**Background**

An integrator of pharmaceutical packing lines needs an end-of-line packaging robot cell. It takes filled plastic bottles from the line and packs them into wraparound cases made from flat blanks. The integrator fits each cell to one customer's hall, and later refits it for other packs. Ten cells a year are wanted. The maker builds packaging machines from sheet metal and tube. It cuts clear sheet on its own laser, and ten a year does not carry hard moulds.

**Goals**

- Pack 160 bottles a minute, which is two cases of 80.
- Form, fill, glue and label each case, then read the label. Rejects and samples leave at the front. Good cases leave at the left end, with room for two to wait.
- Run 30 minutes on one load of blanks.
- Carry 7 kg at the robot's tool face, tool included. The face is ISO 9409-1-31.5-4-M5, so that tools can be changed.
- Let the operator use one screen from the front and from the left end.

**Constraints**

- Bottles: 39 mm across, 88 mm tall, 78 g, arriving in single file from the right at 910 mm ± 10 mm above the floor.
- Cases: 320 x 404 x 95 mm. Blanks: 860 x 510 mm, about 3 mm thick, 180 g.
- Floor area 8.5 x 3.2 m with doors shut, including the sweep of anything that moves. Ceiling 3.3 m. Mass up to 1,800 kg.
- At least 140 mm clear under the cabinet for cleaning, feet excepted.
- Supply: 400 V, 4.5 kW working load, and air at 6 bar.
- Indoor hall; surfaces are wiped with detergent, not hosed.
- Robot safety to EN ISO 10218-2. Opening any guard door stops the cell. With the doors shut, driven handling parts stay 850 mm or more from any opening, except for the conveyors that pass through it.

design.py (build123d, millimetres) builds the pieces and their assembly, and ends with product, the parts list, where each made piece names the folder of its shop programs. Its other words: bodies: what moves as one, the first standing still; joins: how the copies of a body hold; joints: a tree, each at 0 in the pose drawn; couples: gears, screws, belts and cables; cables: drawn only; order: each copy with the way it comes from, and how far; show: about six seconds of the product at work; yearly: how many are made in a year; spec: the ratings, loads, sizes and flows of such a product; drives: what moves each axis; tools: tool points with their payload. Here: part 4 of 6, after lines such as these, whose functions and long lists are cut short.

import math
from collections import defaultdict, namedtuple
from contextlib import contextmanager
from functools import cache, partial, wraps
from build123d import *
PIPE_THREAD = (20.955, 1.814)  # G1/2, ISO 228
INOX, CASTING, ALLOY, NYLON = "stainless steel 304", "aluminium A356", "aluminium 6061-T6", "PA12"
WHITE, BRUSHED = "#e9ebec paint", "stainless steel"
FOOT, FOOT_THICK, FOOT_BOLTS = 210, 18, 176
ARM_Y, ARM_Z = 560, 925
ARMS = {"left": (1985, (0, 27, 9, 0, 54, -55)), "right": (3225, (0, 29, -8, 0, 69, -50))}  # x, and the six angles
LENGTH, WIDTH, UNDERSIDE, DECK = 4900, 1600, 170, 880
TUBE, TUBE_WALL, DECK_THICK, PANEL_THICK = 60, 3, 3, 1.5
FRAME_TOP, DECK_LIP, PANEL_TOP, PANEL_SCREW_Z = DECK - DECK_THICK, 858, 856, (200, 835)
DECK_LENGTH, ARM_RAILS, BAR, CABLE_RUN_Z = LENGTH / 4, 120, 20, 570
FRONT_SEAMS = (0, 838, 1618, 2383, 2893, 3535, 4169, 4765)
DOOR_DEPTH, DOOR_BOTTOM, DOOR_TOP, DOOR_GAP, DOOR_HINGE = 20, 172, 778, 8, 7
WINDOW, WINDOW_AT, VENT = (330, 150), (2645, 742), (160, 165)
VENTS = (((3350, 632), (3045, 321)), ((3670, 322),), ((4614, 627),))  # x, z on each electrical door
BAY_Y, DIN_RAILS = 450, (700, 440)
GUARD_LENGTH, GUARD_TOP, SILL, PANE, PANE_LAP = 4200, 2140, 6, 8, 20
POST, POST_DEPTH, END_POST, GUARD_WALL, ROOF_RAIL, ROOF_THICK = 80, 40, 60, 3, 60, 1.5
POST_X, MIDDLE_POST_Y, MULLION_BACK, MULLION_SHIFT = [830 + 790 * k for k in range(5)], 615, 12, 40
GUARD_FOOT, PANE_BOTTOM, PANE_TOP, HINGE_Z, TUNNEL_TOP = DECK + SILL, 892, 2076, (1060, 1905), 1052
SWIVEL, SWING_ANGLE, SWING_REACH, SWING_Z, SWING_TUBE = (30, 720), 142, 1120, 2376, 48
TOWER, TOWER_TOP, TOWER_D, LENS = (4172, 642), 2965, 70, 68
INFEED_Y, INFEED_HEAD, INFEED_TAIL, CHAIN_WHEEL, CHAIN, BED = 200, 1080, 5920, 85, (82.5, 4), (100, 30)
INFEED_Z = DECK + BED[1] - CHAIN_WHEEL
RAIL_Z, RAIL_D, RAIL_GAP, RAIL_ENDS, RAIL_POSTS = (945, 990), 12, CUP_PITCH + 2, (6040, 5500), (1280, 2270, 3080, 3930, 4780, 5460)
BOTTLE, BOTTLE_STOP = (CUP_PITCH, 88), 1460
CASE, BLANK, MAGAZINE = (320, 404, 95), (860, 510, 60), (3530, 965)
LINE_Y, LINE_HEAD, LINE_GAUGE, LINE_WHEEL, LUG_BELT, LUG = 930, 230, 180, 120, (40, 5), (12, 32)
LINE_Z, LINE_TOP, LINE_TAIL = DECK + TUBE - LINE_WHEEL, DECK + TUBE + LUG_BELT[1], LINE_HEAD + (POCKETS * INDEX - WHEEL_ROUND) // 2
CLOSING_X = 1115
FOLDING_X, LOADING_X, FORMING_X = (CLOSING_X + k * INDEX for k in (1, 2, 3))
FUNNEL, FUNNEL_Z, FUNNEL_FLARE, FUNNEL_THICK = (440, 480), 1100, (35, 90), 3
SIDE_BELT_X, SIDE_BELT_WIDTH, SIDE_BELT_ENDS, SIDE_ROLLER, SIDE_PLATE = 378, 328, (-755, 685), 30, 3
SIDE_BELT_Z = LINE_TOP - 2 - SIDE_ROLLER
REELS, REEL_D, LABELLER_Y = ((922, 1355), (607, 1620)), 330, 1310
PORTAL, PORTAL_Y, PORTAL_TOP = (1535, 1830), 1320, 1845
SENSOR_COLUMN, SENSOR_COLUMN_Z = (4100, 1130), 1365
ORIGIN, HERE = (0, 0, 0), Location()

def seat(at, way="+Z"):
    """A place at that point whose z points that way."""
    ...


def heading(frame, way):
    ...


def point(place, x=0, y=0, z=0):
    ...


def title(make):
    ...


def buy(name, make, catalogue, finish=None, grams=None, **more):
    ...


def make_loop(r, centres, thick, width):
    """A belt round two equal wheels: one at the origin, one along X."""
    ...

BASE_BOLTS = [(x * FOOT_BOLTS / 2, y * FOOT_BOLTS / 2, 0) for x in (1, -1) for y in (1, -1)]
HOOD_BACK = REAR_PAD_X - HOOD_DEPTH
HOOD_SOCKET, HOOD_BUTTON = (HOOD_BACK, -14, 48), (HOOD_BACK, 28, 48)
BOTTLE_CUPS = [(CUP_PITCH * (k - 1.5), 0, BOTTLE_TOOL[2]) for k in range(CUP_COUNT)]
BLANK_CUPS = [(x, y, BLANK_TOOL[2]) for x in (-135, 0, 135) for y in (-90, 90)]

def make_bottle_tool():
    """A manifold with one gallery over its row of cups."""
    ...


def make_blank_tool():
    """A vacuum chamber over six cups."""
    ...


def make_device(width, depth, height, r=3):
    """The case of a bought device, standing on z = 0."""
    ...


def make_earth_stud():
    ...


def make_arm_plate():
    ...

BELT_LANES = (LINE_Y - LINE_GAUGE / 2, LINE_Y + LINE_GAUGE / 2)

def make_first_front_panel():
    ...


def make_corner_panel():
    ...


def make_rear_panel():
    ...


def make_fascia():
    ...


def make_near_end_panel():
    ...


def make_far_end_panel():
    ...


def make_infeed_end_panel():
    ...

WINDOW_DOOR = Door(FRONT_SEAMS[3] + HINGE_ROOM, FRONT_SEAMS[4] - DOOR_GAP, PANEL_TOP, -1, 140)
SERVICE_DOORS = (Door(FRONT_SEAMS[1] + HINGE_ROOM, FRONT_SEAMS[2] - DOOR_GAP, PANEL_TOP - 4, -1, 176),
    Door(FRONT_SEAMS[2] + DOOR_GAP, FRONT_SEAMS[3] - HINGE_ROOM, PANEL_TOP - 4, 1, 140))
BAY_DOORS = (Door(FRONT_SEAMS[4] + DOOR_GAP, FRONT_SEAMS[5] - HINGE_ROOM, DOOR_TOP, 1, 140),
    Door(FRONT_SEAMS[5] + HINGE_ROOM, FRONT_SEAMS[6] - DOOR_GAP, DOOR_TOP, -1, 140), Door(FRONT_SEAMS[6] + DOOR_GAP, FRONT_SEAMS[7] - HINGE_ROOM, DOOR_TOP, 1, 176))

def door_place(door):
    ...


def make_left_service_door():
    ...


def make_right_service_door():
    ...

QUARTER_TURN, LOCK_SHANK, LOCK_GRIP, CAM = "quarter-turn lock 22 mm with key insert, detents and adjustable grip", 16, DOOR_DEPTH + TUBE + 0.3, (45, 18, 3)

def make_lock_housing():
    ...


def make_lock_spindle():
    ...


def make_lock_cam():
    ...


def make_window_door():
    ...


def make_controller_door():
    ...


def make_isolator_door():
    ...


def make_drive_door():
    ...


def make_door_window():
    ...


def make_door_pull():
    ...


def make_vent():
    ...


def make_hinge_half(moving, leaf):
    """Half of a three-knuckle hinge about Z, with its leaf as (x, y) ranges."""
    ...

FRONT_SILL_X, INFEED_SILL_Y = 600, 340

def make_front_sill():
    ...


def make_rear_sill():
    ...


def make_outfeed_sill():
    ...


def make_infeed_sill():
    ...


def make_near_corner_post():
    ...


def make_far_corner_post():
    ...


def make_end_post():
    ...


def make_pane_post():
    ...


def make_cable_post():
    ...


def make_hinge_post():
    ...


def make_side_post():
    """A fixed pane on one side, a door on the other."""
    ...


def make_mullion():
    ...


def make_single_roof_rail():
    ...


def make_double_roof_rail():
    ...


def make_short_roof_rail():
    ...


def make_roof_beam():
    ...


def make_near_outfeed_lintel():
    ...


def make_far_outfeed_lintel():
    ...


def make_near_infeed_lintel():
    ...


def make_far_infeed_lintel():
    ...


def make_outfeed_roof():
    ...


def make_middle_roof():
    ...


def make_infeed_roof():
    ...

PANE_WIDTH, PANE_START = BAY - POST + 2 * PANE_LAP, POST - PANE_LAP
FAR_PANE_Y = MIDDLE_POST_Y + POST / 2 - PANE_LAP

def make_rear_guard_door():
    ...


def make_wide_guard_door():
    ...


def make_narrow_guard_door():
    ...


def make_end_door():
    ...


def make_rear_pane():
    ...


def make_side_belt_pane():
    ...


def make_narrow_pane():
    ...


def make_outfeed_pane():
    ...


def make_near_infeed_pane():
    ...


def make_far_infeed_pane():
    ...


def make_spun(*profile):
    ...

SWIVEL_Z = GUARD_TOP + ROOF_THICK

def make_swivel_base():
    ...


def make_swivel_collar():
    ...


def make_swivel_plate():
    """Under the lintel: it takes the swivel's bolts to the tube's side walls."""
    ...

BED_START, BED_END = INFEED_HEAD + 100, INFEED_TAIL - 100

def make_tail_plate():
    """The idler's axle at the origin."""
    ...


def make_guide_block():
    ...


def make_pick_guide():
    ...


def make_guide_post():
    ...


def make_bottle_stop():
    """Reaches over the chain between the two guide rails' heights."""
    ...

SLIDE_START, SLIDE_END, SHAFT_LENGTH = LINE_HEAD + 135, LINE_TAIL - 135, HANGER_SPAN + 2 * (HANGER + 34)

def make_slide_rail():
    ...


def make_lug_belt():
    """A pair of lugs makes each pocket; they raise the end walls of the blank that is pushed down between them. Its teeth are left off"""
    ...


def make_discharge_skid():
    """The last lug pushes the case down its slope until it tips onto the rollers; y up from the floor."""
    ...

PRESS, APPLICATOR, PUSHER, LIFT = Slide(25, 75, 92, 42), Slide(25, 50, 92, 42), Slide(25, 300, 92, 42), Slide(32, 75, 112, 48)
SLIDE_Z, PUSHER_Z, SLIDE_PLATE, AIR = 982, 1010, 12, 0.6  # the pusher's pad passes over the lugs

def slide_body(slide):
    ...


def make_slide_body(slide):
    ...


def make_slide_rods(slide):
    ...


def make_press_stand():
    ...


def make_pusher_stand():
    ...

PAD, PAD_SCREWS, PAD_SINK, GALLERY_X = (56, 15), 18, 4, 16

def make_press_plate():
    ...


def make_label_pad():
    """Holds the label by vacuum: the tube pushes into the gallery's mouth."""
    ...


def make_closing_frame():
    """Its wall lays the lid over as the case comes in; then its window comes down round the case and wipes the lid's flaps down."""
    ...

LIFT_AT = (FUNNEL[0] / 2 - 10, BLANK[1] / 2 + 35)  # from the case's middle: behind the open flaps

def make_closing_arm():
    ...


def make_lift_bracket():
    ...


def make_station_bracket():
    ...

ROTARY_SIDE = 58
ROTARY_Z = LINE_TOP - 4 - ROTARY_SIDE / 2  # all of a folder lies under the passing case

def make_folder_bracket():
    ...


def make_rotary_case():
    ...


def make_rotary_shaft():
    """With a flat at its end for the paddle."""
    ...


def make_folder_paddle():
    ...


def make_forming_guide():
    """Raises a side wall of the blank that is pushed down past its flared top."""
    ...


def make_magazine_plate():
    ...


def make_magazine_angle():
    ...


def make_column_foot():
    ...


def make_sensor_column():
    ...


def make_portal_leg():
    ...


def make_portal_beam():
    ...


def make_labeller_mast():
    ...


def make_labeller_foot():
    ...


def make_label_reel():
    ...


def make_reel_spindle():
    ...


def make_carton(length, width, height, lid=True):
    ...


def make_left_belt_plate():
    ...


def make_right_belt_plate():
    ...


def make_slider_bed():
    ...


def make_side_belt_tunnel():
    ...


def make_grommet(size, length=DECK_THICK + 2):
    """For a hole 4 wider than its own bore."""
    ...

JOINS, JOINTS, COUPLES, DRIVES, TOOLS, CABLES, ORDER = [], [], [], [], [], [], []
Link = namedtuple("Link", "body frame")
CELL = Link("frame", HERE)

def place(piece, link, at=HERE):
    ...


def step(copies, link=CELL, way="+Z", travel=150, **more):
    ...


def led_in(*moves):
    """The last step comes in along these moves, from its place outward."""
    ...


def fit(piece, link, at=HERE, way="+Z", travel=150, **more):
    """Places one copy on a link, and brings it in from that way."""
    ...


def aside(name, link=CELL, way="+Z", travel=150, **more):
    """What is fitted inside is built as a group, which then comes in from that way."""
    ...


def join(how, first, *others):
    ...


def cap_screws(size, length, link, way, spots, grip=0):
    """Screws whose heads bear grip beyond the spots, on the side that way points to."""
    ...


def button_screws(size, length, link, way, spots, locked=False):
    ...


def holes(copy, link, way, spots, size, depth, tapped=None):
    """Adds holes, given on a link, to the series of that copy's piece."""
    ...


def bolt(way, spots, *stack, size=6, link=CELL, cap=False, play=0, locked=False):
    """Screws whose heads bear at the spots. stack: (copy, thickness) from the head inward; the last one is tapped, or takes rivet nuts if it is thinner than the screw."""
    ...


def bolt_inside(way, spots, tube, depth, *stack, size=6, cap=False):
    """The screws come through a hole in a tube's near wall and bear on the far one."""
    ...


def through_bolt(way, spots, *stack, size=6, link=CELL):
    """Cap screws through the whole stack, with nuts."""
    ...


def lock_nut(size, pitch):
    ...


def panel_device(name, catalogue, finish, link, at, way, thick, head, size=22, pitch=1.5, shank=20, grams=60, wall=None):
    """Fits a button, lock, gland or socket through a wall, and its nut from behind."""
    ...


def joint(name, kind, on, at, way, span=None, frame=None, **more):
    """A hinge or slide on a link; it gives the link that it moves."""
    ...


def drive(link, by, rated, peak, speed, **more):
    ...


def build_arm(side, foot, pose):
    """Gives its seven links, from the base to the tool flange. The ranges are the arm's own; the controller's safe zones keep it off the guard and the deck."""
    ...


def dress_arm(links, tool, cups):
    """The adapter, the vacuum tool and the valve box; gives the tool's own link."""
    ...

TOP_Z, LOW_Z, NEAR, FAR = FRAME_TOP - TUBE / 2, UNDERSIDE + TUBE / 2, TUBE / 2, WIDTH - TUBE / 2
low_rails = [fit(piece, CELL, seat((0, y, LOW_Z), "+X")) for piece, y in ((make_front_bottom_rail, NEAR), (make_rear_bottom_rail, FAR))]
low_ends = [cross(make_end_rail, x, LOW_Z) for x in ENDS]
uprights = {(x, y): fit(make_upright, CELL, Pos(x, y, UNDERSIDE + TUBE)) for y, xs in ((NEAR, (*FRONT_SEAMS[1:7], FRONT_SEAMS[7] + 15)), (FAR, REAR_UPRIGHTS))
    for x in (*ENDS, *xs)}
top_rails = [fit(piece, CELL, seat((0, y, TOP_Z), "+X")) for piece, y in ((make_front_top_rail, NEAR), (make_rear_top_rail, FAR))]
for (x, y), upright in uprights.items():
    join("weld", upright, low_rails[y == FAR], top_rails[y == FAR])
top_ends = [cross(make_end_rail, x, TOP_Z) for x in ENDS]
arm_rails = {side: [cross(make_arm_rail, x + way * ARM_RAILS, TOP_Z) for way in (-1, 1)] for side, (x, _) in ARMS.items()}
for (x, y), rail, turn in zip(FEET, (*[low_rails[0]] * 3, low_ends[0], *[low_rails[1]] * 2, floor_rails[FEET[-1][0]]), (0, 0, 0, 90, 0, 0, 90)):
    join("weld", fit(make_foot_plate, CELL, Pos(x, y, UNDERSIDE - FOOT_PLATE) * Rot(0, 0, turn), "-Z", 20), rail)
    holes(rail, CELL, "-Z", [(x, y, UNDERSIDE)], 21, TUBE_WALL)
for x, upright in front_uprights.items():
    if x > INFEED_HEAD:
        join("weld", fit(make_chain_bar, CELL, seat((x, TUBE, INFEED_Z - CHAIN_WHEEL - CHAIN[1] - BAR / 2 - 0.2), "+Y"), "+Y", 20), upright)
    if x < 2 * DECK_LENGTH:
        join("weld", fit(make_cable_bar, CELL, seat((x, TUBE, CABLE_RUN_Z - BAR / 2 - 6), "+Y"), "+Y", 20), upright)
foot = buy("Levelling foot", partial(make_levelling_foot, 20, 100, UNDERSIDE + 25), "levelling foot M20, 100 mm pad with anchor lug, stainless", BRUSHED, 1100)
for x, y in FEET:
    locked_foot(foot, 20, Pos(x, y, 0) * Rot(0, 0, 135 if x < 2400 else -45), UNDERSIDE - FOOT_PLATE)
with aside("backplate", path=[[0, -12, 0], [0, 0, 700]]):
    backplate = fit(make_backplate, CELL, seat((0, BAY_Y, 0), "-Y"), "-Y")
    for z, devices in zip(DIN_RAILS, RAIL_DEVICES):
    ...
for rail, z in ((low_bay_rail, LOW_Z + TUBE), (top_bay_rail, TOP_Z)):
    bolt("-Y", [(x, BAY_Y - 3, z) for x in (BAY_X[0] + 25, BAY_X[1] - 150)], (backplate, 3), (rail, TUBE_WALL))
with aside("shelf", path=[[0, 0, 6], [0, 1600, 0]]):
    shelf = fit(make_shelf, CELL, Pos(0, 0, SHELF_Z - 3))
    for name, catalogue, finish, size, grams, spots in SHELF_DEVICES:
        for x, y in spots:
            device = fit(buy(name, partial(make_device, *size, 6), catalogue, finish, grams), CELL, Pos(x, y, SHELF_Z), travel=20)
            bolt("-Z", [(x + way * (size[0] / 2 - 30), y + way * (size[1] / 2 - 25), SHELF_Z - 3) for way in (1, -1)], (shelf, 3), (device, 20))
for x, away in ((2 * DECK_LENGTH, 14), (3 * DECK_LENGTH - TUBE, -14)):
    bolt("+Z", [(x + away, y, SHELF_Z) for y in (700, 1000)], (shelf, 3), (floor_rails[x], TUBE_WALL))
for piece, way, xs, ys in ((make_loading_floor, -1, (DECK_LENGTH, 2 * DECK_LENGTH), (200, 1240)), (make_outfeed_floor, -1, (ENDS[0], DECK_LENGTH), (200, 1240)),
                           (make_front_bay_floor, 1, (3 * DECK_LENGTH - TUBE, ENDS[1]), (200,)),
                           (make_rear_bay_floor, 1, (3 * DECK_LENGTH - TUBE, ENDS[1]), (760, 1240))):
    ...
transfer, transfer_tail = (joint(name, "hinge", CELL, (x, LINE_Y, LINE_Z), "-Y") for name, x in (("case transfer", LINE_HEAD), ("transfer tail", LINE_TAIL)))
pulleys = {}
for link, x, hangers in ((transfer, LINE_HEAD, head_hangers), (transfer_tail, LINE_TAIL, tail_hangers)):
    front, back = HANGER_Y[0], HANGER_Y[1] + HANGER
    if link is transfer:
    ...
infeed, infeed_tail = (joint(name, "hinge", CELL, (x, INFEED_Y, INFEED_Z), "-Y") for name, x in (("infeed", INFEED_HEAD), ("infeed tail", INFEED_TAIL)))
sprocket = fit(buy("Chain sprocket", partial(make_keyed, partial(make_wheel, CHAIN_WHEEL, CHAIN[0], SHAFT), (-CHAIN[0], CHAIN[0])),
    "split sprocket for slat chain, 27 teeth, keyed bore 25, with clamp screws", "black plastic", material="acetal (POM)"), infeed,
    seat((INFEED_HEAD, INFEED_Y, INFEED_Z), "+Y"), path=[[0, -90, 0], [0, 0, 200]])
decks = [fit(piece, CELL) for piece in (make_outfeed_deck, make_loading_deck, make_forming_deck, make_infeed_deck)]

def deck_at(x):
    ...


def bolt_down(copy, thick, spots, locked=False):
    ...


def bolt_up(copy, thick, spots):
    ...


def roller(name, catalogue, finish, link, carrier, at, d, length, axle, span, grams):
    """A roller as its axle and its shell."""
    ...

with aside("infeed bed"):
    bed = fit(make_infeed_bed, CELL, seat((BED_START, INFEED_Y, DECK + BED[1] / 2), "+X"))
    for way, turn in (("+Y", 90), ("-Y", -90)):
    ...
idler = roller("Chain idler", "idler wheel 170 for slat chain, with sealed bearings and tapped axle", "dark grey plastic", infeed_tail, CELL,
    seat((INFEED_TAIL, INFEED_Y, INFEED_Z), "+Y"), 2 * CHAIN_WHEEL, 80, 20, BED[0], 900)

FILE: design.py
for way, side in (("-Y", -1), ("+Y", 1)):
    face = INFEED_Y + side * (BED[0] / 2 + SIDE_PLATE)
    sheet = fit(make_tail_plate, CELL, seat((INFEED_TAIL, face + SIDE_PLATE * (side < 0), INFEED_Z), "-Y"), path=[[0, 0, -40], [0, side * 60, 0]])
    bolt(way, [(x, face, DECK + BED[1] / 2) for x in (LENGTH + 60, BED_END - 40)], (sheet, SIDE_PLATE), (bed, TUBE_WALL))
    bolt(way, [(INFEED_TAIL, face, INFEED_Z)], (sheet, SIDE_PLATE), (idler[0], 30), size=8, locked=True)

# ---------------------------------------------------------------- panels and doors
INLET, AIR_INLET = (LENGTH + PANEL_THICK, BAY_Y - 100, 600), (LENGTH + PANEL_THICK, WIDTH - 110, 520)


def close_cabinet():
    sheet = fit(make_first_front_panel, CELL, way="-Y", travel=30)
    bolt("-Y", [(x, -PANEL_THICK, PANEL_SCREW_Z[1]) for x in (48, 500)], (sheet, PANEL_THICK), (top_rails[0], TUBE_WALL))
    bolt("-Z", [(x, 10, UNDERSIDE - PANEL_THICK) for x in (170, FRONT_SEAMS[1] - 60)], (sheet, PANEL_THICK), (low_rails[0], TUBE_WALL), size=5)
    sheet = fit(make_corner_panel, CELL, Pos(FRONT_SEAMS[7], 0, 0), "-Y", 30)
    for rail, z in zip((low_rails[0], top_rails[0]), PANEL_SCREW_Z):
        bolt("-Y", [(LENGTH - 70, -PANEL_THICK, z)], (sheet, PANEL_THICK), (rail, TUBE_WALL))
    sheet = fit(make_fascia, CELL, seat(ORIGIN, "-Y"), "-Y", 30)
    bolt("-Y", [(x, -PANEL_THICK, PANEL_SCREW_Z[1]) for x in (FRONT_SEAMS[4] + 60, FRONT_SEAMS[5] - 55, FRONT_SEAMS[5] + 55, FRONT_SEAMS[6], FRONT_SEAMS[7] - 40)],
        (sheet, PANEL_THICK), (top_rails[0], TUBE_WALL))
    for k in range(4):
        sheet = fit(make_rear_panel, CELL, Pos((k + 1) * DECK_LENGTH, WIDTH, 0) * Rot(0, 0, 180), "+Y", 30)
        for rail, z in zip((low_rails[1], top_rails[1]), PANEL_SCREW_Z):
            bolt("+Y", [(k * DECK_LENGTH + x, WIDTH + PANEL_THICK, z) for x in (100, DECK_LENGTH - 100)], (sheet, PANEL_THICK), (rail, TUBE_WALL))
    sheets = [fit(piece, CELL, seat((-PANEL_THICK, 0, 0), "+X"), "-X", 30) for piece in (make_near_end_panel, make_far_end_panel)]
    with aside("infeed end", path=[[3, 0, 0], [0, 0, -160], [1200, 0, 0]]):
        sheets.append(fit(make_infeed_end_panel, CELL, seat((LENGTH, 0, 0), "+X")))
        panel_device("Mains gland", "cable gland M32 with strain relief", "grey plastic", CELL, INLET, "+X", PANEL_THICK, ((20, 0), (20, 8), (17, 8), (17, 30), (12, 36)),
            32, shank=14, grams=50, wall=sheets[2])
        panel_device("Air inlet", "bulkhead air inlet G1/2 with lockable shut-off and exhaust valve", "nickel", CELL, AIR_INLET, "+X", PANEL_THICK,
            ((18, 0), (18, 26), (8, 28), (8, 44)), *PIPE_THREAD, shank=14, grams=180, wall=sheets[2])
    for sheet, end, ys in zip(sheets, (0, 0, 1), ((110, 520), (715, 1380), (110, 1380))):
        for rail, z in zip((low_ends[end], top_ends[end]), PANEL_SCREW_Z):
            bolt("+X" if end else "-X", [(LENGTH + PANEL_THICK if end else -PANEL_THICK, y, z) for y in ys], (sheet, PANEL_THICK), (rail, TUBE_WALL))
    return sheets


def hinge_pair(name, catalogue, fixed, moving, carrier, door, spots, side):
    """Two hinges on an upright axis; side: the way along X in which the door lies."""
    halves = [buy(f"{name} {half}", partial(make_hinge_half, k, leaf), catalogue, BRUSHED, material=INOX) for k,
        (half, leaf) in enumerate((("fixed leaf", fixed), ("door leaf", moving)))]
    pairs = [[place(half, link, Pos(*at) * Rot(0, 90 - 90 * side, 0)) for half, link in zip(halves, (carrier, door))] for at in spots]
    for pair in pairs:
        step(pair, carrier, "-Y", 30)
    return pairs


# ---------------------------------------------------------------- case transfer
for k, y in enumerate(BELT_LANES):
    with aside(f"slide rail {k + 1}"):
        rail = fit(make_slide_rail, CELL, seat((SLIDE_START, y, DECK + TUBE / 2), "+X"))
    bolt_up(rail, TUBE_WALL, [(x, y) for x in (SLIDE_START + 90, 1500, SLIDE_END - 90)])
    belt = fit(make_lug_belt, CELL, seat((LINE_HEAD, y + LUG_BELT[0] / 2, LINE_Z), "-Y"), in_place="threaded")
    COUPLES.append({"follows": transfer_tail.body, "drive": transfer.body, "between": [pulleys[transfer_tail.body][k], pulleys[transfer.body][k]], "belt": belt})
for side in (-1, 1):
    y = LINE_Y + side * (CASE[1] / 2 + 3)
    bolt_down(fit(make_forming_guide, CELL, Pos(FORMING_X, y, DECK) * Rot(0, 0, 90 - 90 * side)), 3, [(FORMING_X + away, y + side * 38) for away in (-120, 120)])


# ---------------------------------------------------------------- stations along the line
def slide(name, size, carrier, at, extended=False):
    """A guided cylinder; at: its plate's place when it is drawn in. One that carries a weight stays up when the air is dumped."""
    catalogue = f"guided pneumatic cylinder, bore {size.bore}, stroke {size.stroke}, 6 bar, with end sensors" + " and pilot check valves" * extended
    link = joint(name, "slide", Link(carrier.body, carrier.frame * at), ORIGIN, "+Z", (-size.stroke, 0) if extended else (0, size.stroke), carrier.frame)
    parts = [place(buy(f"Cylinder {size.bore}x{size.stroke} body", partial(make_slide_body, size), catalogue, "aluminium", material=ALLOY), carrier, at),
             place(buy(f"Cylinder {size.bore}x{size.stroke} rods", partial(make_slide_rods, size), catalogue, BRUSHED, material="steel C45"), link,
             at * Pos(0, 0, size.stroke * extended))]
    force = AIR * math.pi * size.bore ** 2 / 4
    drive(link, parts, 0.85 * force, force, 400)
    return link, parts


def cross_slide(name, size, stand, face, width, x, y, toward, piped, z=SLIDE_Z):
    """A cylinder on its stand that pushes a pad across the line; y: its own plate's face, piped: the side of its tubes."""
    station = Link("frame", Pos(x, y, 0) * Rot(0, 0, 90 - 90 * toward))
    front, back = slide_body(size)
    middle = (front + back) / 2
    with aside(name):
        foot = fit(stand, station, Pos(0, middle, DECK))
        link, parts = slide(name, size, station, seat((0, 0, z), "+Y"))
        step(parts, station)
        bolt("-Z", [(way * 20, middle + way * 20 * (1 + size.stroke // 100), z - size.height / 2 - 3) for way in (1, -1)], (foot, 3), (parts[0], 20), size=5,
            link=station, locked=True)
        pad = fit(face, link, seat((-width / 2, PAD[1] / 2, z), "+X") * Rot(0, 0, 90), "+Y", 20)
        bolt("+Y", [(way * PAD_SCREWS, PAD[1] - PAD_SINK, z) for way in (1, -1)], (pad, PAD[1] - PAD_SINK), (parts[1], SLIDE_PLATE), size=5, link=link, locked=True)
    bolt_down(foot, 3, [point(station.frame, way * 70, middle)[:2] for way in (1, -1)], True)
    ACTUATORS.append((point(station.frame, 115 * piped, middle), point(station.frame, piped * size.width / 2, middle, z)))
    return link


# A stroke ends with the pad on the case's side. The label goes on one step after closing; for a reject the next step pauses at the side belt.
LINE_EDGE, LABEL_X, ACTUATORS, SENSORS = CASE[1] / 2 + PAD[1], 680, [], []  # for each: its opening in the deck, and its ports
label_pad = cross_slide("label applicator", APPLICATOR, make_press_stand, make_label_pad, 100, LABEL_X, LINE_Y + LINE_EDGE + APPLICATOR.stroke, -1, -1)
for name, toward in (("front press", 1), ("rear press", -1)):
    cross_slide(name, PRESS, make_press_stand, make_press_plate, 280, CLOSING_X, LINE_Y - toward * (LINE_EDGE + PRESS.stroke), toward, -toward)
cross_slide("reject pusher", PUSHER, make_pusher_stand, make_press_plate, 280, SIDE_BELT_X, LINE_Y + LINE_EDGE + 10, -1, -1, PUSHER_Z)

with aside("closing frame"):
    station = Link("frame", Pos(CLOSING_X + LIFT_AT[0], LINE_Y + LIFT_AT[1], 0))
    bracket = fit(make_lift_bracket, station, Pos(0, LIFT.height / 2, DECK))
    closing, parts = slide("closing frame", LIFT, station, Pos(0, 0, FUNNEL_Z - LIFT.stroke - 8), extended=True)
    step(parts, station, "-Y", 20)
    bolt("+Y", [(way * 25, LIFT.height / 2 + 5, DECK + 85 + way * 20) for way in (1, -1)], (bracket, 5), (parts[0], 20), link=station, locked=True)
    arm = fit(make_closing_arm, closing, Pos(0, 0, FUNNEL_Z - 8))
    bolt("+Z", [(way * 25, 12, FUNNEL_Z) for way in (1, -1)], (arm, 8), (parts[1], SLIDE_PLATE), link=closing, locked=True)
    funnel = fit(make_closing_frame, over := Link(closing.body, Pos(CLOSING_X, LINE_Y, FUNNEL_Z)))
    bolt("+Z", [(x, CASE[1] / 2 + 20, FUNNEL_THICK) for x in (-50, 70, 190)], (funnel, FUNNEL_THICK), (arm, 8), link=over, locked=True)
bolt_down(bracket, 5, [point(station.frame, way * 35, LIFT.height / 2 + 42)[:2] for way in (1, -1)], True)
ACTUATORS.append((point(station.frame, 90), point(station.frame, LIFT.width / 2, 0, DECK + 60)))

for name, side in (("front folder", -1), ("rear folder", 1)):
    station = Link("frame", Pos(FOLDING_X + side * 140, LINE_Y + side * (CASE[1] / 2 + 8), 0) * Rot(0, 0, -90 * side))
    at = seat((0, 0, ROTARY_Z), "-Y")
    with aside(name):
        bracket = fit(make_folder_bracket, station, Pos(0, 0, DECK))
        link = joint(name, "hinge", station, point(at), "+Y", (0, 90))
        step(parts := [place(make_rotary_case, station, at), place(make_rotary_shaft, link, at)], station, "-Y", 20)
        bolt("+Y", [(way * 20, 3, ROTARY_Z + 20) for way in (1, -1)], (bracket, 3), (parts[0], 20), size=5, link=station, locked=True)
        paddle = fit(make_folder_paddle, link, Pos(0, -74, ROTARY_Z + 5) * Rot(0, 0, 180))
        bolt("+Z", [(0, y, ROTARY_Z + 8) for y in (-85, -120)], (paddle, 3), (parts[1], 15), size=5, link=link, locked=True)
    bolt_down(bracket, 3, [point(station.frame, way * 20, 30)[:2] for way in (1, -1)], True)
    drive(link, parts, 6, 7, 180)
    ACTUATORS.append((point(station.frame, -85, -30), point(station.frame, -ROTARY_SIDE / 2, -30, ROTARY_Z)))


def on_bracket(name, catalogue, finish, size, grams, x, y, turn, z):
    """A small device on the face of a station bracket; a long one is fed from underneath."""
    station = Link("frame", Pos(x, y, 0) * Rot(0, 0, turn))
    with aside(f"{name} {len(SENSORS) + 1}"):
        bracket = fit(make_station_bracket, station, Pos(0, 0, DECK))
        device = fit(buy(name, partial(make_device, *size), catalogue, finish, grams), station, seat((0, 0, z), "-Y"), "-Y", 20)
        bolt("+Y", [(way * 10, 3, z) for way in (1, -1)], (bracket, 3), (device, 12), size=4, link=station)
    bolt_down(bracket, 3, [point(station.frame, way * 20, 30)[:2] for way in (1, -1)])
    opening, port = ((0, -35), (0, -35, z - size[1] / 2)) if size[2] > 60 else ((-65, -10), (-size[0] / 2, -10, z))
    SENSORS.append((name, point(station.frame, *opening), point(station.frame, *port)))


SENSOR_Z, QUEUE_Z = DECK + 110, sum(RAIL_Z) / 2  # the queue's eyes look between the guide rails
for spot in ((2170, INFEED_Y - 92, 180, QUEUE_Z), (3750, INFEED_Y - 92, 180, QUEUE_Z), (LOADING_X + 90, LINE_Y + 285, 0, SENSOR_Z)):
    on_bracket("Photo-eye", "diffuse photo-eye 24 V, M8 plug", "black plastic", (34, 24, 20), 25, *spot)
for side in (1, -1):  # a bead on each base flap, on the way to the closing frame
    on_bracket("Glue gun", "hot-melt gun 230 V 200 W, with thermostat, thermal fuse and 24 V valve", "aluminium", (44, 50, 70), 420, FOLDING_X - 170, LINE_Y + side * 330,
        90 - 90 * side, SENSOR_Z)
on_bracket("Code reader", "code reader 24 V, Ethernet", "yellow plastic", (44, 40, 50), 150, LABEL_X - 128, LINE_Y + 290, 0, SENSOR_Z)

# ---------------------------------------------------------------- arms
ARM_LINKS, HANDS = {}, {}
for (side, (x, pose)), tool, cups in zip(ARMS.items(), (make_bottle_tool, make_blank_tool), (BOTTLE_CUPS, BLANK_CUPS)):
    pad = fit(make_arm_plate, CELL, seat((x - 150, ARM_Y, (DECK + ARM_Z) / 2), "+X"))
    for rail, way in zip(arm_rails[side], (-1, 1)):
        bolt_inside("-Z", [(x + way * ARM_RAILS, ARM_Y + y, FRAME_TOP - TUBE) for y in (-105, 105)], rail, TUBE, (deck_at(x), DECK_THICK), (pad, ARM_Z - DECK), size=12,
            cap=True)
    with aside(f"{side} arm", travel=300):
        ARM_LINKS[side] = build_arm(side, Pos(x, ARM_Y, ARM_Z) * Rot(0, 0, 180), pose)
        HANDS[side] = dress_arm(ARM_LINKS[side], tool, cups)
    for way in (1, -1):
        cap_screws(12, 35, ARM_LINKS[side][0], "+Z", [at for at in BASE_BOLTS if at[1] * way < 0], FOOT_THICK)
        led_in((0, 0, 120), (0, way * WIDTH, 0))
    holes(pad, ARM_LINKS[side][0], "+Z", BASE_BOLTS, 12, 20, "blind")

# ---------------------------------------------------------------- guides, magazine, columns and labeller
bolt_up(fit(make_guide_block, CELL, Pos(2790, INFEED_Y - 110, DECK)), 95, [(x, INFEED_Y - 110) for x in (2740, 2840)])
GUIDE_POSTS = (1330, 1500)
posts = [fit(make_guide_post, CELL, Pos(x, INFEED_Y - 112, DECK)) for x in GUIDE_POSTS]
for post, x in zip(posts, GUIDE_POSTS):
    bolt_up(post, 135, [(x, INFEED_Y - 112)])
guide = fit(make_pick_guide, CELL, seat((1100, INFEED_Y - 92, 985), "+X"))
for post, x in zip(posts, GUIDE_POSTS):
    bolt("-Y", [(x, INFEED_Y - 124.5, 985)], (post, 25), (guide, 15))
bolt_down(fit(make_bottle_stop, CELL, way="+Y", travel=110), 3, [(BOTTLE_STOP - away, INFEED_Y + 94) for away in (14, 46)])

with aside("magazine"):
    sheet = fit(make_magazine_plate, CELL, Pos(*MAGAZINE, DECK))
    for turn, (a, b) in zip((0, 90, 180, 270), ((-1, -1), (1, -1), (1, 1), (-1, 1))):
        join("weld", sheet, fit(make_magazine_angle, CELL, Pos(MAGAZINE[0] + a * (BLANK[0] / 2 + 4), MAGAZINE[1] + b * (BLANK[1] / 2 + 4), DECK + 3) * Rot(0, 0, turn)))
bolt_down(sheet, 3, [(MAGAZINE[0] + way * 100, MAGAZINE[1] - way * (BLANK[1] / 2 + 7)) for way in (1, -1)])


def column(piece, x, y):
    join("weld", foot := fit(make_column_foot, CELL, Pos(x, y, DECK)), tube := fit(piece, CELL, Pos(x, y, DECK + 8)))
    return foot, tube


with aside("stack sensor"):
    foot, tube = column(make_sensor_column, SENSOR_COLUMN[0] + 8, SENSOR_COLUMN[1])
    bar = fit(buy("Stack sensor", partial(make_device, 44, 520, 40, 6), "sensor bar 24 V with three distance sensors, aimed at the stack of blanks", "white paint", 1500),
        CELL, Pos(SENSOR_COLUMN[0] - 34, SENSOR_COLUMN[1] - 225, SENSOR_COLUMN_Z - 42), "-X", 20)
    bolt_inside("+X", [(SENSOR_COLUMN[0] + 28, SENSOR_COLUMN[1] + y, SENSOR_COLUMN_Z - 22) for y in (-20, 20)], tube, 40, (bar, 30))
bolt_down(foot, 8, [(SENSOR_COLUMN[0] + 8, SENSOR_COLUMN[1] + y) for y in (-56, 56)])

with aside("portal"):
    feet, legs = zip(*[column(make_portal_leg, x, PORTAL_Y) for x in PORTAL])
    join("weld", beam := fit(make_portal_beam, CELL, seat((PORTAL[0] - 20, PORTAL_Y, PORTAL_TOP - 20), "+X")), *legs)
    CAMERA = (PORTAL[1] + 90, PORTAL_Y - 20, PORTAL_TOP - 75)
    camera = fit(buy("Pattern camera", partial(make_device, 90, 170, 50, 6), "smart camera 24 V with light, Ethernet", "light grey paint", 700), CELL, seat(CAMERA, "-Y"),
        "-Y", 20)
    bolt_inside("+Y", [(CAMERA[0] + x, PORTAL_Y + 20, PORTAL_TOP - 20) for x in (-25, 12)], beam, 40, (camera, 30))
for foot, x in zip(feet, PORTAL):
    bolt_down(foot, 8, [(x, PORTAL_Y + y) for y in (-56, 56)])

with aside("labeller"):
    foot = fit(make_labeller_foot, CELL, Pos(0, LABELLER_Y + 8, DECK))
    join("weld", foot, mast := fit(make_labeller_mast, CELL, seat((0, LABELLER_Y + 8, 0), "-Y")))
    PRINTER = (LABEL_X, LABELLER_Y, 1230)  # it peels each label down onto the pad; the web from reel to reel is left off
    printer = fit(buy("Label printer", partial(make_device, 150, 400, 150, 6), "thermal transfer print engine 24 V 120 W", "#1d2a4d paint", 9000), CELL,
        seat(PRINTER, "-Y"), "-Y", 20)
    bolt("+Y", [(PRINTER[0] + way * 50, LABELLER_Y + 8, PRINTER[2] + way * 150) for way in (1, -1)], (mast, 8), (printer, 30), size=8, locked=True)
    for k, (x, z) in enumerate(REELS):
        at = seat((x, LABELLER_Y, z), "-Y")
        step(parts := [place(make_reel_spindle, CELL, at), place(make_label_reel, joint(("liner reel", "label reel")[k], "hinge", CELL, point(at), "-Y"), at)], way="-Y",
            travel=20)
        bolt("+Y", [(x + away, LABELLER_Y + 8, z) for away in (-12, 12)], (mast, 8), (parts[0], 30))
bolt_down(foot, 8, [(x, LABELLER_Y + 70) for x in (570, 810)])

CARD = dict(material="card", prop=True)
join("rests", fit(buy("Open case", partial(make_carton, *CASE, False), "wraparound case, open", "white card", 180, **CARD), CELL, Pos(LOADING_X, LINE_Y, LINE_TOP),
    travel=30), "Lug belt-1", "Lug belt-2")
join("rests", fit(buy("Blank stack", partial(make_carton, *BLANK), "stack of flat case blanks", "white card", 4000, **CARD), CELL, Pos(*MAGAZINE, DECK + 3), travel=240),
    "Magazine plate-1")

# ---------------------------------------------------------------- openings in the deck for cables and tubes
ARM_FEED, HOSE_DROPS = -HOOD_BACK + 96, {"left": (2260, 400), "right": (3420, 400)}
CAMERA_DROP, PRINTER_DROP, DRUM_DROP = (PORTAL[1] - 55, PORTAL_Y - 26), (880, LABELLER_Y - 30), (615, SIDE_BELT_ENDS[1] + 20)


def grommet(size):
    return buy(f"Grommet {size}", partial(make_grommet, size), f"cable grommet {size}", "black rubber", material="rubber EPDM")


for size, spots in ((20, [CAMERA_DROP, PRINTER_DROP, DRUM_DROP, *[(x + ARM_FEED, ARM_Y - HOOD_SOCKET[1]) for x, _ in ARMS.values()],
    *[each[-2][:2] for each in (*ACTUATORS, *SENSORS)]]), (30, HOSE_DROPS.values())):
    for x, y in spots:
        join("press", fit(grommet(size), CELL, Pos(x, y, DECK), travel=8), deck_at(x))
        holes(deck_at(x), CELL, "+Z", [(x, y, DECK)], size + 4, DECK_THICK)

# ---------------------------------------------------------------- guard
FRONT, REAR = CELL, Link("frame", Pos(GUARD_LENGTH, WIDTH, 0) * Rot(0, 0, 180))
LEFT_END, RIGHT_END = Link("frame", Pos(0, WIDTH, 0) * Rot(0, 0, -90)), Link("frame", Pos(GUARD_LENGTH, 0, 0) * Rot(0, 0, 90))

RAIL_MIDDLE, FRONT_POST_X = GUARD_TOP - ROOF_RAIL / 2, [x + MULLION_SHIFT * (k % 2) for k, x in enumerate(POST_X)]
ROOF_Z, ROOF_RUNS = RAIL_MIDDLE - 3, (80, SWIVEL[1], WIDTH - 80)  # where cables cross the roof beams
with aside("guard", travel=1300):
    sills = [fit(piece, CELL, seat(at, way)) for piece, at, way in ((make_front_sill, (FRONT_SILL_X, NEAR, DECK + SILL / 2), "+X"),
        (make_rear_sill, (POST, FAR, DECK + SILL / 2), "+X"),
                                                                    (make_outfeed_sill, (POST / 2, 0, DECK + SILL / 2), "+Y"),
                                                                    (make_infeed_sill, (GUARD_LENGTH - TUBE / 2, INFEED_SILL_Y, DECK + SILL / 2), "+Y"))]
    join("weld", sills[1], *sills[2:])

    def post(piece, wall, x, sill, back=0, depth=POST_DEPTH):
        """x: along that wall, seen from outside."""
        join("weld", copy := fit(piece, wall, Pos(x, back + depth / 2, GUARD_FOOT)), sills[sill])
        return copy

    front = [post(make_near_corner_post, FRONT, POST / 2, 2, depth=POST),
        *[post(piece, FRONT, x, 0, MULLION_BACK * (piece is make_mullion)) for piece,
        x in zip((make_side_post, make_mullion, make_hinge_post, make_mullion, make_side_post), FRONT_POST_X)],
             post(make_end_post, FRONT, GUARD_LENGTH - END_POST / 2, 0, depth=END_POST)]
    rear = [post(make_far_corner_post, REAR, GUARD_LENGTH - POST / 2, 2, depth=POST),
        *[post(piece, REAR, GUARD_LENGTH - x, 1, MULLION_BACK * (piece is make_mullion)) for piece,
        x in zip((make_pane_post, make_side_post, make_mullion, make_side_post, make_side_post), POST_X)],
            post(make_end_post, RIGHT_END, WIDTH - END_POST / 2, 1, depth=END_POST)]
    left_middle, right_middle = post(make_side_post, LEFT_END, WIDTH - MIDDLE_POST_Y, 2), post(make_cable_post, RIGHT_END, MIDDLE_POST_Y, 3)
    end_mullion = post(make_mullion, LEFT_END, WIDTH - POST - 5 - POST / 2, 2, MULLION_BACK)
    starts, roof_rails = (POST, *[x + POST / 2 for x in POST_X]), {}
    for row, y, spans in ((front, POST_DEPTH / 2, ((0, 1), (1, 3), (3, 5), (5, 6))), (rear, WIDTH - POST_DEPTH / 2, ((0, 1), (1, 2), (2, 4), (4, 5), (5, 6)))):
        for a, b in spans:
            piece = make_short_roof_rail if b == 6 else (make_single_roof_rail, make_double_roof_rail)[b - a - 1]
            roof_rails[row is rear, a] = fit(piece, CELL, seat((starts[a], y, RAIL_MIDDLE), "+X"))
            join("weld", roof_rails[row is rear, a], *row[a:b + 1])
    beams = [fit(make_roof_beam, CELL, seat((x, POST_DEPTH, RAIL_MIDDLE), "+Y")) for x in POST_X[:4]]
    for beam, ends in zip(beams, ((front[1], rear[1]), (roof_rails[False, 1], rear[2]), (front[3], roof_rails[True, 2]), (roof_rails[False, 3], rear[4]))):
        join("weld", beam, *ends)
    bush = buy("Cable bush", partial(make_grommet, 20, POST_DEPTH + 2), "long cable grommet 20", "black rubber", material="rubber EPDM")
    for beam, x in zip(beams, POST_X):
        spots = [(x + POST_DEPTH / 2, y, ROOF_Z) for y in ROOF_RUNS]
        holes(beam, CELL, "+X", spots, 24, POST_DEPTH)
        step(bushes := [place(bush, CELL, seat(at, "+X")) for at in spots], way="+X", travel=POST_DEPTH + 5)
        join("press", beam, *bushes)
    lintels = []
    for piece, x, y, ends in ((make_near_outfeed_lintel, TUBE / 2, POST, (front[0], left_middle, end_mullion)),
        (make_far_outfeed_lintel, TUBE / 2, MIDDLE_POST_Y + POST / 2, (left_middle, rear[0])),
                              (make_near_infeed_lintel, GUARD_LENGTH - TUBE / 2, END_POST, (front[6], right_middle)),
                              (make_far_infeed_lintel, GUARD_LENGTH - TUBE / 2, MIDDLE_POST_Y + POST / 2, (right_middle, rear[6]))):
        lintels.append(fit(piece, CELL, seat((x, y, RAIL_MIDDLE), "+Y")))
        join("weld", lintels[-1], *ends)
    for tube, way, at, size in ((right_middle, "-X", (GUARD_LENGTH - POST_DEPTH, MIDDLE_POST_Y, ROOF_Z), 32), (lintels[1], "+X", (TUBE, SWIVEL[1], ROOF_Z), 20),
        (front[0], "+X", (POST, 60, ROOF_Z), 12)):
        holes(tube, CELL, way, [at], size + 4, GUARD_WALL)
        join("press", fit(grommet(size), CELL, seat(at, way), way, 8), tube)
for sill, rail, y, xs in ((0, top_rails[0], NEAR + 6, (680, 1330, 2020, 2800, 3560, 4085)), (1, top_rails[1], FAR - 6, (300, 1100, 2020, 2800, 3560, 4085))):
    for x in xs:
        bolt("+Z", [(x, y, GUARD_FOOT)], (sills[sill], SILL), (deck_at(x), DECK_THICK), (rail, TUBE_WALL), play=1.4)
bolt("+Z", [(TUBE / 2 + 6, y, GUARD_FOOT) for y in (350, 1300)], (sills[2], SILL), (decks[0], DECK_THICK), (top_ends[0], TUBE_WALL))
bolt_down(sills[3], SILL, [(GUARD_LENGTH - TUBE / 2, y) for y in (420, 1000)])
RISER = (GUARD_LENGTH - POST_DEPTH / 2, MIDDLE_POST_Y)  # the cables' way up the post
bush = fit(buy("Riser bush", partial(make_grommet, 30, DECK_THICK + SILL), "long cable grommet 30", "black rubber", material="rubber EPDM"), CELL,
    seat((*RISER, FRAME_TOP), "-Z"), path=[[0, 0, -90], [0, WIDTH, 0]])
for copy, z, thick in ((decks[3], DECK, DECK_THICK), (sills[3], GUARD_FOOT, SILL)):
    holes(copy, CELL, "+Z", [(*RISER, z)], 34, thick)
    join("press", bush, copy)
for side in (-1, 1):
    join("weld", decks[0], fit(make_discharge_skid, CELL, seat((0, LINE_Y + side * 135 + 4, 0), "-Y")))

roofs = [fit(piece, CELL, Pos(0, 0, GUARD_TOP)) for piece in (make_outfeed_roof, make_middle_roof, make_infeed_roof)]
for roof, carrier, x, ys in ((0, lintels[0], TUBE / 2, (200,)), (0, lintels[1], TUBE / 2, (1400,)), (0, beams[1], POST_X[1] - 10, (200, 1400)),
    (1, beams[1], POST_X[1] + 10, (230, 1370)),
                             (1, beams[3], POST_X[3] - 10, (200, 1400)), (2, beams[3], POST_X[3] + 10, (230, 1370)), (2, lintels[2], GUARD_LENGTH - TUBE / 2, (200,)),
                             (2, lintels[3], GUARD_LENGTH - TUBE / 2, (1400,))):
    bolt("+Z", [(x, y, SWIVEL_Z) for y in ys], (roofs[roof], ROOF_THICK), (carrier, GUARD_WALL), size=5)

# ---------------------------------------------------------------- under and on the roof
LOCK_SIZE, STRIKE, GUARD_LOCK = (150, 26, 42), (100, 30, 4), "coded magnetic guard lock 24 V, 500 N, with a 30 N catch when unlocked, two safety channels"
FRONT_LOCKS, REAR_LOCKS = [x + side * 150 for x in FRONT_POST_X[3:0:-2] for side in (1, -1)], [POST_X[3] + 190, POST_X[2] + 120, POST_X[2] - 120]
LOCK_Y, LOCK_Z, END_LOCK_Y = MULLION_BACK + STRIKE[2] + LOCK_SIZE[1] / 2 + 0.2, GUARD_TOP - ROOF_RAIL - LOCK_SIZE[2], 260


def guard_lock(name, finish, wall, x, rail):
    """Under a roof rail, behind a door's top edge; x: along that wall."""
    lock = fit(buy(name, partial(make_device, *LOCK_SIZE), GUARD_LOCK, finish, 260), wall, Pos(x, LOCK_Y, LOCK_Z), "-Y", 60)
    bolt("-Z", [(x + away, LOCK_Y, LOCK_Z) for away in (-55, 55)], (lock, LOCK_SIZE[2]), (rail, GUARD_WALL), size=5, link=wall, cap=True)
    led_in((0, 0, -60), heading(wall.frame, (0, -60, 0)))


for x in FRONT_LOCKS:
    guard_lock("Front guard lock", "#b8902c plastic", FRONT, x, roof_rails[False, 3 if x > POST_X[2] else 1])
for x in REAR_LOCKS:
    guard_lock("Rear guard lock", "black plastic", REAR, GUARD_LENGTH - x, roof_rails[True, 4 if x > POST_X[3] else 2])
guard_lock("Rear guard lock", "black plastic", LEFT_END, WIDTH - END_LOCK_Y, lintels[0])
catch = buy("Door catch", partial(make_device, 150, 26, 42), "magnetic door catch", "black plastic", 150)
for x in REAR_LOCKS[1:]:
    copy = fit(catch, REAR, Pos(GUARD_LENGTH - x, LOCK_Y, GUARD_FOOT), "-Y", 60)
    bolt("+Z", [(GUARD_LENGTH - x + away, LOCK_Y, GUARD_FOOT + LOCK_SIZE[2]) for away in (-55, 55)], (copy, LOCK_SIZE[2]), (sills[1], SILL), (deck_at(x), DECK_THICK),
        (top_rails[1], TUBE_WALL), size=5, link=REAR, cap=True, play=1.3)
    led_in((0, 0, 60), (0, 60, 0))
JUNCTION = (3690, 1000, GUARD_TOP - 60)
copy = fit(buy("Junction box", partial(make_device, 90, 90, 60, 6), "junction box with conduit gland M32", "black plastic", 220), CELL, Pos(*JUNCTION),
    path=[[0, 0, -100], [0, WIDTH, 0]])
bolt("+Z", [(JUNCTION[0] + away, JUNCTION[1], SWIVEL_Z) for away in (-32, 32)], (roofs[2], ROOF_THICK), (copy, 20), size=5)

LAMP = "signal tower 70 mm, 24 V, four LED modules, on a pole with foot"
lamp_z = TOWER_TOP - 4 * LENS - 8
parts = [place(buy("Tower pole", partial(make_spun, (8, 0), (28, 0), (28, 5), (12.5, 5), (12.5, lamp_z - 120 - SWIVEL_Z), (8, lamp_z - 120 - SWIVEL_Z)), LAMP,
    "aluminium", 330), CELL, Pos(*TOWER, SWIVEL_Z)),
         place(buy("Tower base", partial(make_spun, (0, 0), (TOWER_D / 2 - 4, 0), (TOWER_D / 2 - 2, 120), (0, 120)), LAMP, "black plastic", 200), CELL,
         Pos(*TOWER, lamp_z - 120)),
         *[place(buy(f"{colour.capitalize()} lens", partial(make_spun, (0, 0), (TOWER_D / 2, 0), (TOWER_D / 2, LENS), (0, LENS)), LAMP, f"{colour} plastic", 110), CELL,
         Pos(*TOWER, lamp_z + k * LENS)) for k, colour in enumerate(("blue", "green", "yellow", "red"))],
         place(buy("Tower cap", partial(make_spun, (0, 0), (TOWER_D / 2, 0), (TOWER_D / 2 - 3, 8), (0, 8)), LAMP, "black plastic", 20), CELL, Pos(*TOWER, TOWER_TOP - 8))]
step(parts)
bolt("+Z", [(TOWER[0], TOWER[1] + 21, SWIVEL_Z + 5)], (parts[0], 5), (roofs[2], ROOF_THICK), (lintels[3], GUARD_WALL), size=5)
through_bolt("+Z", [(TOWER[0] - 21, TOWER[1], SWIVEL_Z + 5)], (parts[0], 5), (roofs[2], ROOF_THICK), size=5)
led_in((0, 0, -300), (-80, 0, 0), (0, -WIDTH, 0))
holes(roofs[2], CELL, "+Z", [(*TOWER, SWIVEL_Z)], 16, ROOF_THICK)

pivot = (*SWIVEL, SWIVEL_Z)
# The swivel's stops are set just short of where the screen would meet the guard.
boom = joint("screen arm", "hinge", CELL, pivot, "+Z", (-28, 155), Pos(*pivot[:2], 0) * Rot(0, 0, SWING_ANGLE))
step(swivel := [place(make_swivel_base, CELL, Pos(*pivot)), place(make_swivel_collar, boom, Pos(0, 0, SWIVEL_Z))])
JOINTS[-1]["holds_by"] = swivel
backing = fit(make_swivel_plate, CELL, Pos(*SWIVEL, GUARD_TOP - ROOF_RAIL - 8), path=[[0, 0, -20], [-100, 0, 0]])
through_bolt("+Z", [(pivot[0], pivot[1] + y, SWIVEL_Z + 8) for y in (-50, 50)], (swivel[0], 8), (roofs[0], ROOF_THICK), (lintels[1], ROOF_RAIL), (backing, 8), size=8)
led_in((0, 0, -80), (-100, 0, 0))
holes(roofs[0], CELL, "+Z", [pivot], 25, ROOF_THICK)
holes(lintels[1], CELL, "+Z", [(*pivot[:2], GUARD_TOP)], 25, TUBE_WALL)

# ---------------------------------------------------------------- closing the cabinet
face, back = -DOOR_DEPTH, PANEL_THICK - DOOR_DEPTH
DOOR_LINKS, DOOR_EARTHS, ISOLATOR = {}, {}, (4050, face, 559)
DOORS = ((make_left_service_door, SERVICE_DOORS[0], (), ((1566, 510),)), (make_right_service_door, SERVICE_DOORS[1], (), ((1670, 510),)),
    (make_window_door, WINDOW_DOOR, (), ((2838, 408),)),
         (make_controller_door, BAY_DOORS[0], VENTS[0], ((2945, 652), (2945, 290))),
         (make_isolator_door, BAY_DOORS[1], VENTS[1], ((4116, 440),)),
         (make_drive_door, BAY_DOORS[2], VENTS[2], ((4222, 490),)))


def door_lock(door, sheet, at, name):
    """Housing, spindle and nut; gives the spindle's link."""
    link = joint(name, "hinge", door, at, "+Y", (0, 90))
    step(parts := [place(make_lock_housing, door, seat(at, "-Y")), place(make_lock_spindle, link, seat(at, "-Y"))], door, "-Y", LOCK_GRIP + 10)
    JOINTS[-1]["holds_by"] = parts
    holes(sheet, door, "-Y", [at], 22.5, PANEL_THICK)
    fit(lock_nut(22, 1.5), door, seat(at, "-Y") * Pos(0, 0, -PANEL_THICK - 4), "+Y", LOCK_GRIP + 10)
    return link


for piece, door, vents, locks in DOORS:
    name, x, y = title(piece).lower(), (door.right + DOOR_HINGE if door.hinged > 0 else door.left - DOOR_HINGE), 2 - DOOR_DEPTH
    unlocked = {f"{name} lock {k + 1}": 90 for k in range(len(locks))}
    DOOR_LINKS[name] = link = joint(name, "hinge", CELL, (x, y, DOOR_BOTTOM), "+Z" if door.hinged > 0 else "-Z", (0, door.swing), holds_by="hand", after=unlocked)
    with aside(name, way="-Y", travel=100):
        sheet = fit(piece, link, door_place(door), "-Y")
        for fixed, moving in hinge_pair("Cabinet hinge", "weld-on hinge 60 mm, stainless", ((-5, 1), (2, -y)), ((3, DOOR_HINGE), (-2, 8)), CELL, link,
            [(x, y, z) for z in (294, door.top - 110)], -door.hinged):
            join("weld", fixed, uprights[min(uprights, key=lambda at: math.dist(at, (x, NEAR)))])
            join("weld", moving, sheet)
        if vents:
            DOOR_EARTHS[name] = x - door.hinged * 110, back, 480
            join("weld", fit(make_earth_stud, link, seat(DOOR_EARTHS[name], "+Y"), "+Y", 20), sheet)
        if piece is make_window_door:
            x, z = WINDOW_AT
            join("weld", fit(make_door_pull, link, Pos(x, face, z + 105), "-Y", 20), sheet)
            join("glue", fit(make_door_window, link, seat((x, back, z), "+Y"), "+Y", 30), sheet)  # an elastic bead, drawn without thickness
        for x, z in vents:
            bolt("+Y", [(x + way * 71, back, z + way * 71) for way in (1, -1)], (sheet, PANEL_THICK), (fit(make_vent, link, seat((x, face, z), "-Y"), "-Y", 60), 14),
                size=4, link=link)
        if piece is make_isolator_door:
            panel_device("Isolator", "lockable main switch, 3 poles, 400 V 32 A", "light grey plastic", link, ISOLATOR, "-Y", PANEL_THICK,
                ((42, 0), (42, 14), (26, 18), (22, 46)), shank=50, grams=260, wall=sheet)
        spindles = [door_lock(link, sheet, (x, face, z), lock) for (x, z), lock in zip(locks, unlocked)]
    for (x, z), spindle in zip(locks, spindles):
        fit(make_lock_cam, spindle, seat((x, face + LOCK_GRIP, z), "+Y") * Rot(0, 0, 90 + 90 * door.hinged), path=[[0, 14, 0], [-x - 100, 0, 0]])
        button_screws(5, 8, spindle, "+Y", [(x, face + LOCK_GRIP + CAM[2], z)], True)
        led_in((0, 14, 0), (-x - 100, 0, 0))
end_panels = close_cabinet()
chain = fit(buy("Slat chain", partial(make_loop, CHAIN_WHEEL, INFEED_TAIL - INFEED_HEAD, CHAIN[1], CHAIN[0]), "slat-top chain 82.5 wide, acetal, 38.1 mm pitch",
    "light grey plastic", 8500), CELL, seat((INFEED_HEAD, INFEED_Y + CHAIN[0] / 2, INFEED_Z), "-Y"), in_place="threaded")
COUPLES.append({"follows": infeed_tail.body, "drive": infeed.body, "between": [idler[1], sprocket], "belt": chain})

# ---------------------------------------------------------------- side belt
side_belt, side_idler = (joint(name, "hinge", CELL, (SIDE_BELT_X, y, SIDE_BELT_Z), "+X") for name,
    y in (("side belt", SIDE_BELT_ENDS[1]), ("side belt idler", SIDE_BELT_ENDS[0])))
with aside("side belt", path=[[0, 0, 12], [0, 0, 100]]):
    slider = fit(make_slider_bed, CELL, Pos(SIDE_BELT_X, 0, 0))
    drums = [roller(name, catalogue, BRUSHED, link, CELL, seat((SIDE_BELT_X, y, SIDE_BELT_Z), "+X"), 2 * SIDE_ROLLER, SIDE_BELT_WIDTH - 6, axle, SIDE_BELT_WIDTH, grams)
        for name, catalogue, link, y, axle, grams in (
        ("Drum motor", "drum motor 60 mm, 400 V 40 W, 5 N m, with encoder and tapped axle", side_belt, SIDE_BELT_ENDS[1], 20, 1000),
        ("Belt idler", "belt roller 60 mm, sealed bearings, tapped axle", side_idler, SIDE_BELT_ENDS[0], 20, 950))]
    for drum in drums:
        step(drum)
    belt = fit(buy("Side belt", partial(make_loop, SIDE_ROLLER, SIDE_BELT_ENDS[1] - SIDE_BELT_ENDS[0], 2, SIDE_BELT_WIDTH - 16),
        f"endless conveyor belt {SIDE_BELT_WIDTH - 16} wide, white polyurethane", "white plastic", 2000, material="TPU"), CELL,
               seat((SIDE_BELT_X + 8 - SIDE_BELT_WIDTH / 2, SIDE_BELT_ENDS[0], SIDE_BELT_Z), "+X"), in_place="wound")
    side_plates = []
    for piece, way, side in ((make_left_belt_plate, "-X", -1), (make_right_belt_plate, "+X", 1)):
        side_plates.append(sheet := fit(piece, CELL, Pos(SIDE_BELT_X + side * SIDE_BELT_WIDTH / 2, 0, 0), way, 20))
        x = SIDE_BELT_X + side * (SIDE_BELT_WIDTH / 2 + SIDE_PLATE)
        bolt(way, [(x, y, LINE_TOP - 24) for y in (-620, -330, 500)], (sheet, SIDE_PLATE), (slider, SIDE_PLATE), size=5)
        for drum, y in zip(drums, SIDE_BELT_ENDS[::-1]):
            bolt(way, [(x, y, SIDE_BELT_Z)], (sheet, SIDE_PLATE), (drum[0], 30), size=8, locked=True)
COUPLES.append({"follows": side_idler.body, "drive": side_belt.body, "between": [drums[1][1], drums[0][1]], "belt": belt})
drive(side_belt, drums[0], 5, 8, 360)
for sheet, side in zip(side_plates, (-1, 1)):
    for y in (120, 420):
        bolt_down(sheet, SIDE_PLATE, [(SIDE_BELT_X + side * (SIDE_BELT_WIDTH / 2 + 22), y)])
        led_in((0, 0, 100), (0, -y - 20, 0))
hood = fit(make_side_belt_tunnel, CELL, Pos(SIDE_BELT_X, -PANE - 2, 0) * Rot(0, 0, -90))
for sheet, way, side in zip(side_plates, ("-X", "+X"), (-1, 1)):
    bolt(way, [(SIDE_BELT_X + side * (SIDE_BELT_WIDTH / 2 + SIDE_PLATE + 5), y, DECK + 18) for y in (-40, -200)], (hood, 5), (sheet, SIDE_PLATE), size=5, play=1)

# ---------------------------------------------------------------- panes, guard doors and their locks
PANE_SCREW_Z = (1110, 1480, 1850)


def fixed_pane(piece, wall, start, width, left, right, flipped=False, **way_in):
    """Screwed to the outer faces of two posts; start and width: along that wall."""
    sheet = fit(piece, wall, Pos(start + width, 0, 0) * Rot(0, 0, 180) * seat((0, PANE, 0), "-Y") if flipped else seat((start, 0, 0), "-Y"), "-Y", 12, **way_in)
    for post, x in ((left, start + 10), (right, start + width - 10)):
        bolt("-Y", [(x, -PANE, z) for z in PANE_SCREW_Z], (sheet, PANE), (post, GUARD_WALL), size=5, link=wall, play=1)


def guard_door(name, piece, wall, post, middle, side, lock, swing=176, caught=False):
    """Hinged on the post whose middle is given; side: the way along the wall in which the door lies; lock."""
    x, y, face = middle + side * (POST / 2 + 2), -8, MULLION_BACK - PANE
    link = joint(name, "hinge", wall, (x, y, PANE_BOTTOM), "-Z" if side > 0 else "+Z", (0, swing), holds_by="hand")  # shut, its lock holds it
    with aside(name, wall, "-Y", 40):
        sheet = fit(piece, link, Pos(x + 2 * side, MULLION_BACK - PANE / 2, 0) * Rot(0, 0, 90 - 90 * side) * seat((0, PANE / 2, 0), "-Y"), "-Y")
        pairs = hinge_pair("Guard hinge", "screw-on hinge 60 mm, stainless", ((-34, 0), (2, -y)), ((3, 34), (2, face - y)), wall, link, [(x, y, z) for z in HINGE_Z],
            side)
        for (_, moving), z in zip(pairs, HINGE_Z):
            bolt("+Y", [(x + side * 22, MULLION_BACK, z + away) for away in (-18, 18)], (sheet, PANE), (moving, face - y - 2), size=5, link=link, play=0.5)
        for strike, catalogue, z in (("Lock actuator", "coded armature plate for a magnetic guard lock", LOCK_Z + 19),
            ("Catch plate", "strike plate for a magnetic door catch", GUARD_FOOT + 23))[:1 + caught]:
            copy = fit(buy(strike, partial(make_device, *STRIKE), catalogue, "zinc steel", 90), link, seat((lock, MULLION_BACK, z), "+Y"), "+Y", 20)
            bolt("-Y", [(lock + away, face, z) for away in (-35, 35)], (sheet, PANE), (copy, STRIKE[2]), size=4, link=link, play=1.5)
    for (fixed, _), z in zip(pairs, HINGE_Z):
        bolt("-Y", [(x - side * 22, y + 2, z + away) for away in (-18, 18)], (fixed, -y - 2), (post, GUARD_WALL), size=5, link=wall)


narrow = GUARD_LENGTH - END_POST - POST_X[4] - POST / 2 + 2 * PANE_LAP
fixed_pane(make_narrow_pane, FRONT, POST_X[4] + POST / 2 - PANE_LAP, narrow, front[5], front[6])
fixed_pane(make_narrow_pane, REAR, END_POST - PANE_LAP, narrow, rear[6], rear[5])
for k in (0, 1):
    fixed_pane(make_rear_pane, REAR, GUARD_LENGTH - POST_X[k] + POST / 2 - PANE_LAP, PANE_WIDTH, rear[k + 1], rear[k])
fixed_pane(make_outfeed_pane, LEFT_END, PANE_START, WIDTH - PANE_START - FAR_PANE_Y, rear[0], left_middle, flipped=True)
fixed_pane(make_near_infeed_pane, RIGHT_END, END_POST - PANE_LAP, MIDDLE_POST_Y - POST / 2 - END_POST + 2 * PANE_LAP, front[6], right_middle)
fixed_pane(make_far_infeed_pane, RIGHT_END, FAR_PANE_Y, WIDTH - END_POST + PANE_LAP - FAR_PANE_Y, right_middle, rear[6])
fixed_pane(make_side_belt_pane, FRONT, PANE_START, PANE_WIDTH, front[0], front[1], path=[[0, -1.5, 0], [0, 0, 1300]])
for count, (k, side, swing, lock) in enumerate(zip((0, 2, 2, 4), (1, -1, 1, -1), (110, 176, 176, 178), sorted(FRONT_LOCKS)), 1):
    guard_door(f"front door {count}", make_wide_guard_door if side > 0 else make_narrow_guard_door, FRONT, front[k + 1], POST_X[k], side, lock, swing)
for count, (k, side, lock) in enumerate(((1, -1, REAR_LOCKS[2]), (3, 1, REAR_LOCKS[1])), 1):
    guard_door(f"rear door {count}", make_rear_guard_door, REAR, rear[k + 1], GUARD_LENGTH - POST_X[k], side, GUARD_LENGTH - lock, caught=True)
guard_door("magazine door", make_narrow_guard_door, REAR, rear[5], GUARD_LENGTH - POST_X[4], 1, GUARD_LENGTH - REAR_LOCKS[0], 178)
guard_door("end door", make_end_door, LEFT_END, left_middle, WIDTH - MIDDLE_POST_Y, 1, WIDTH - END_LOCK_Y, 90)
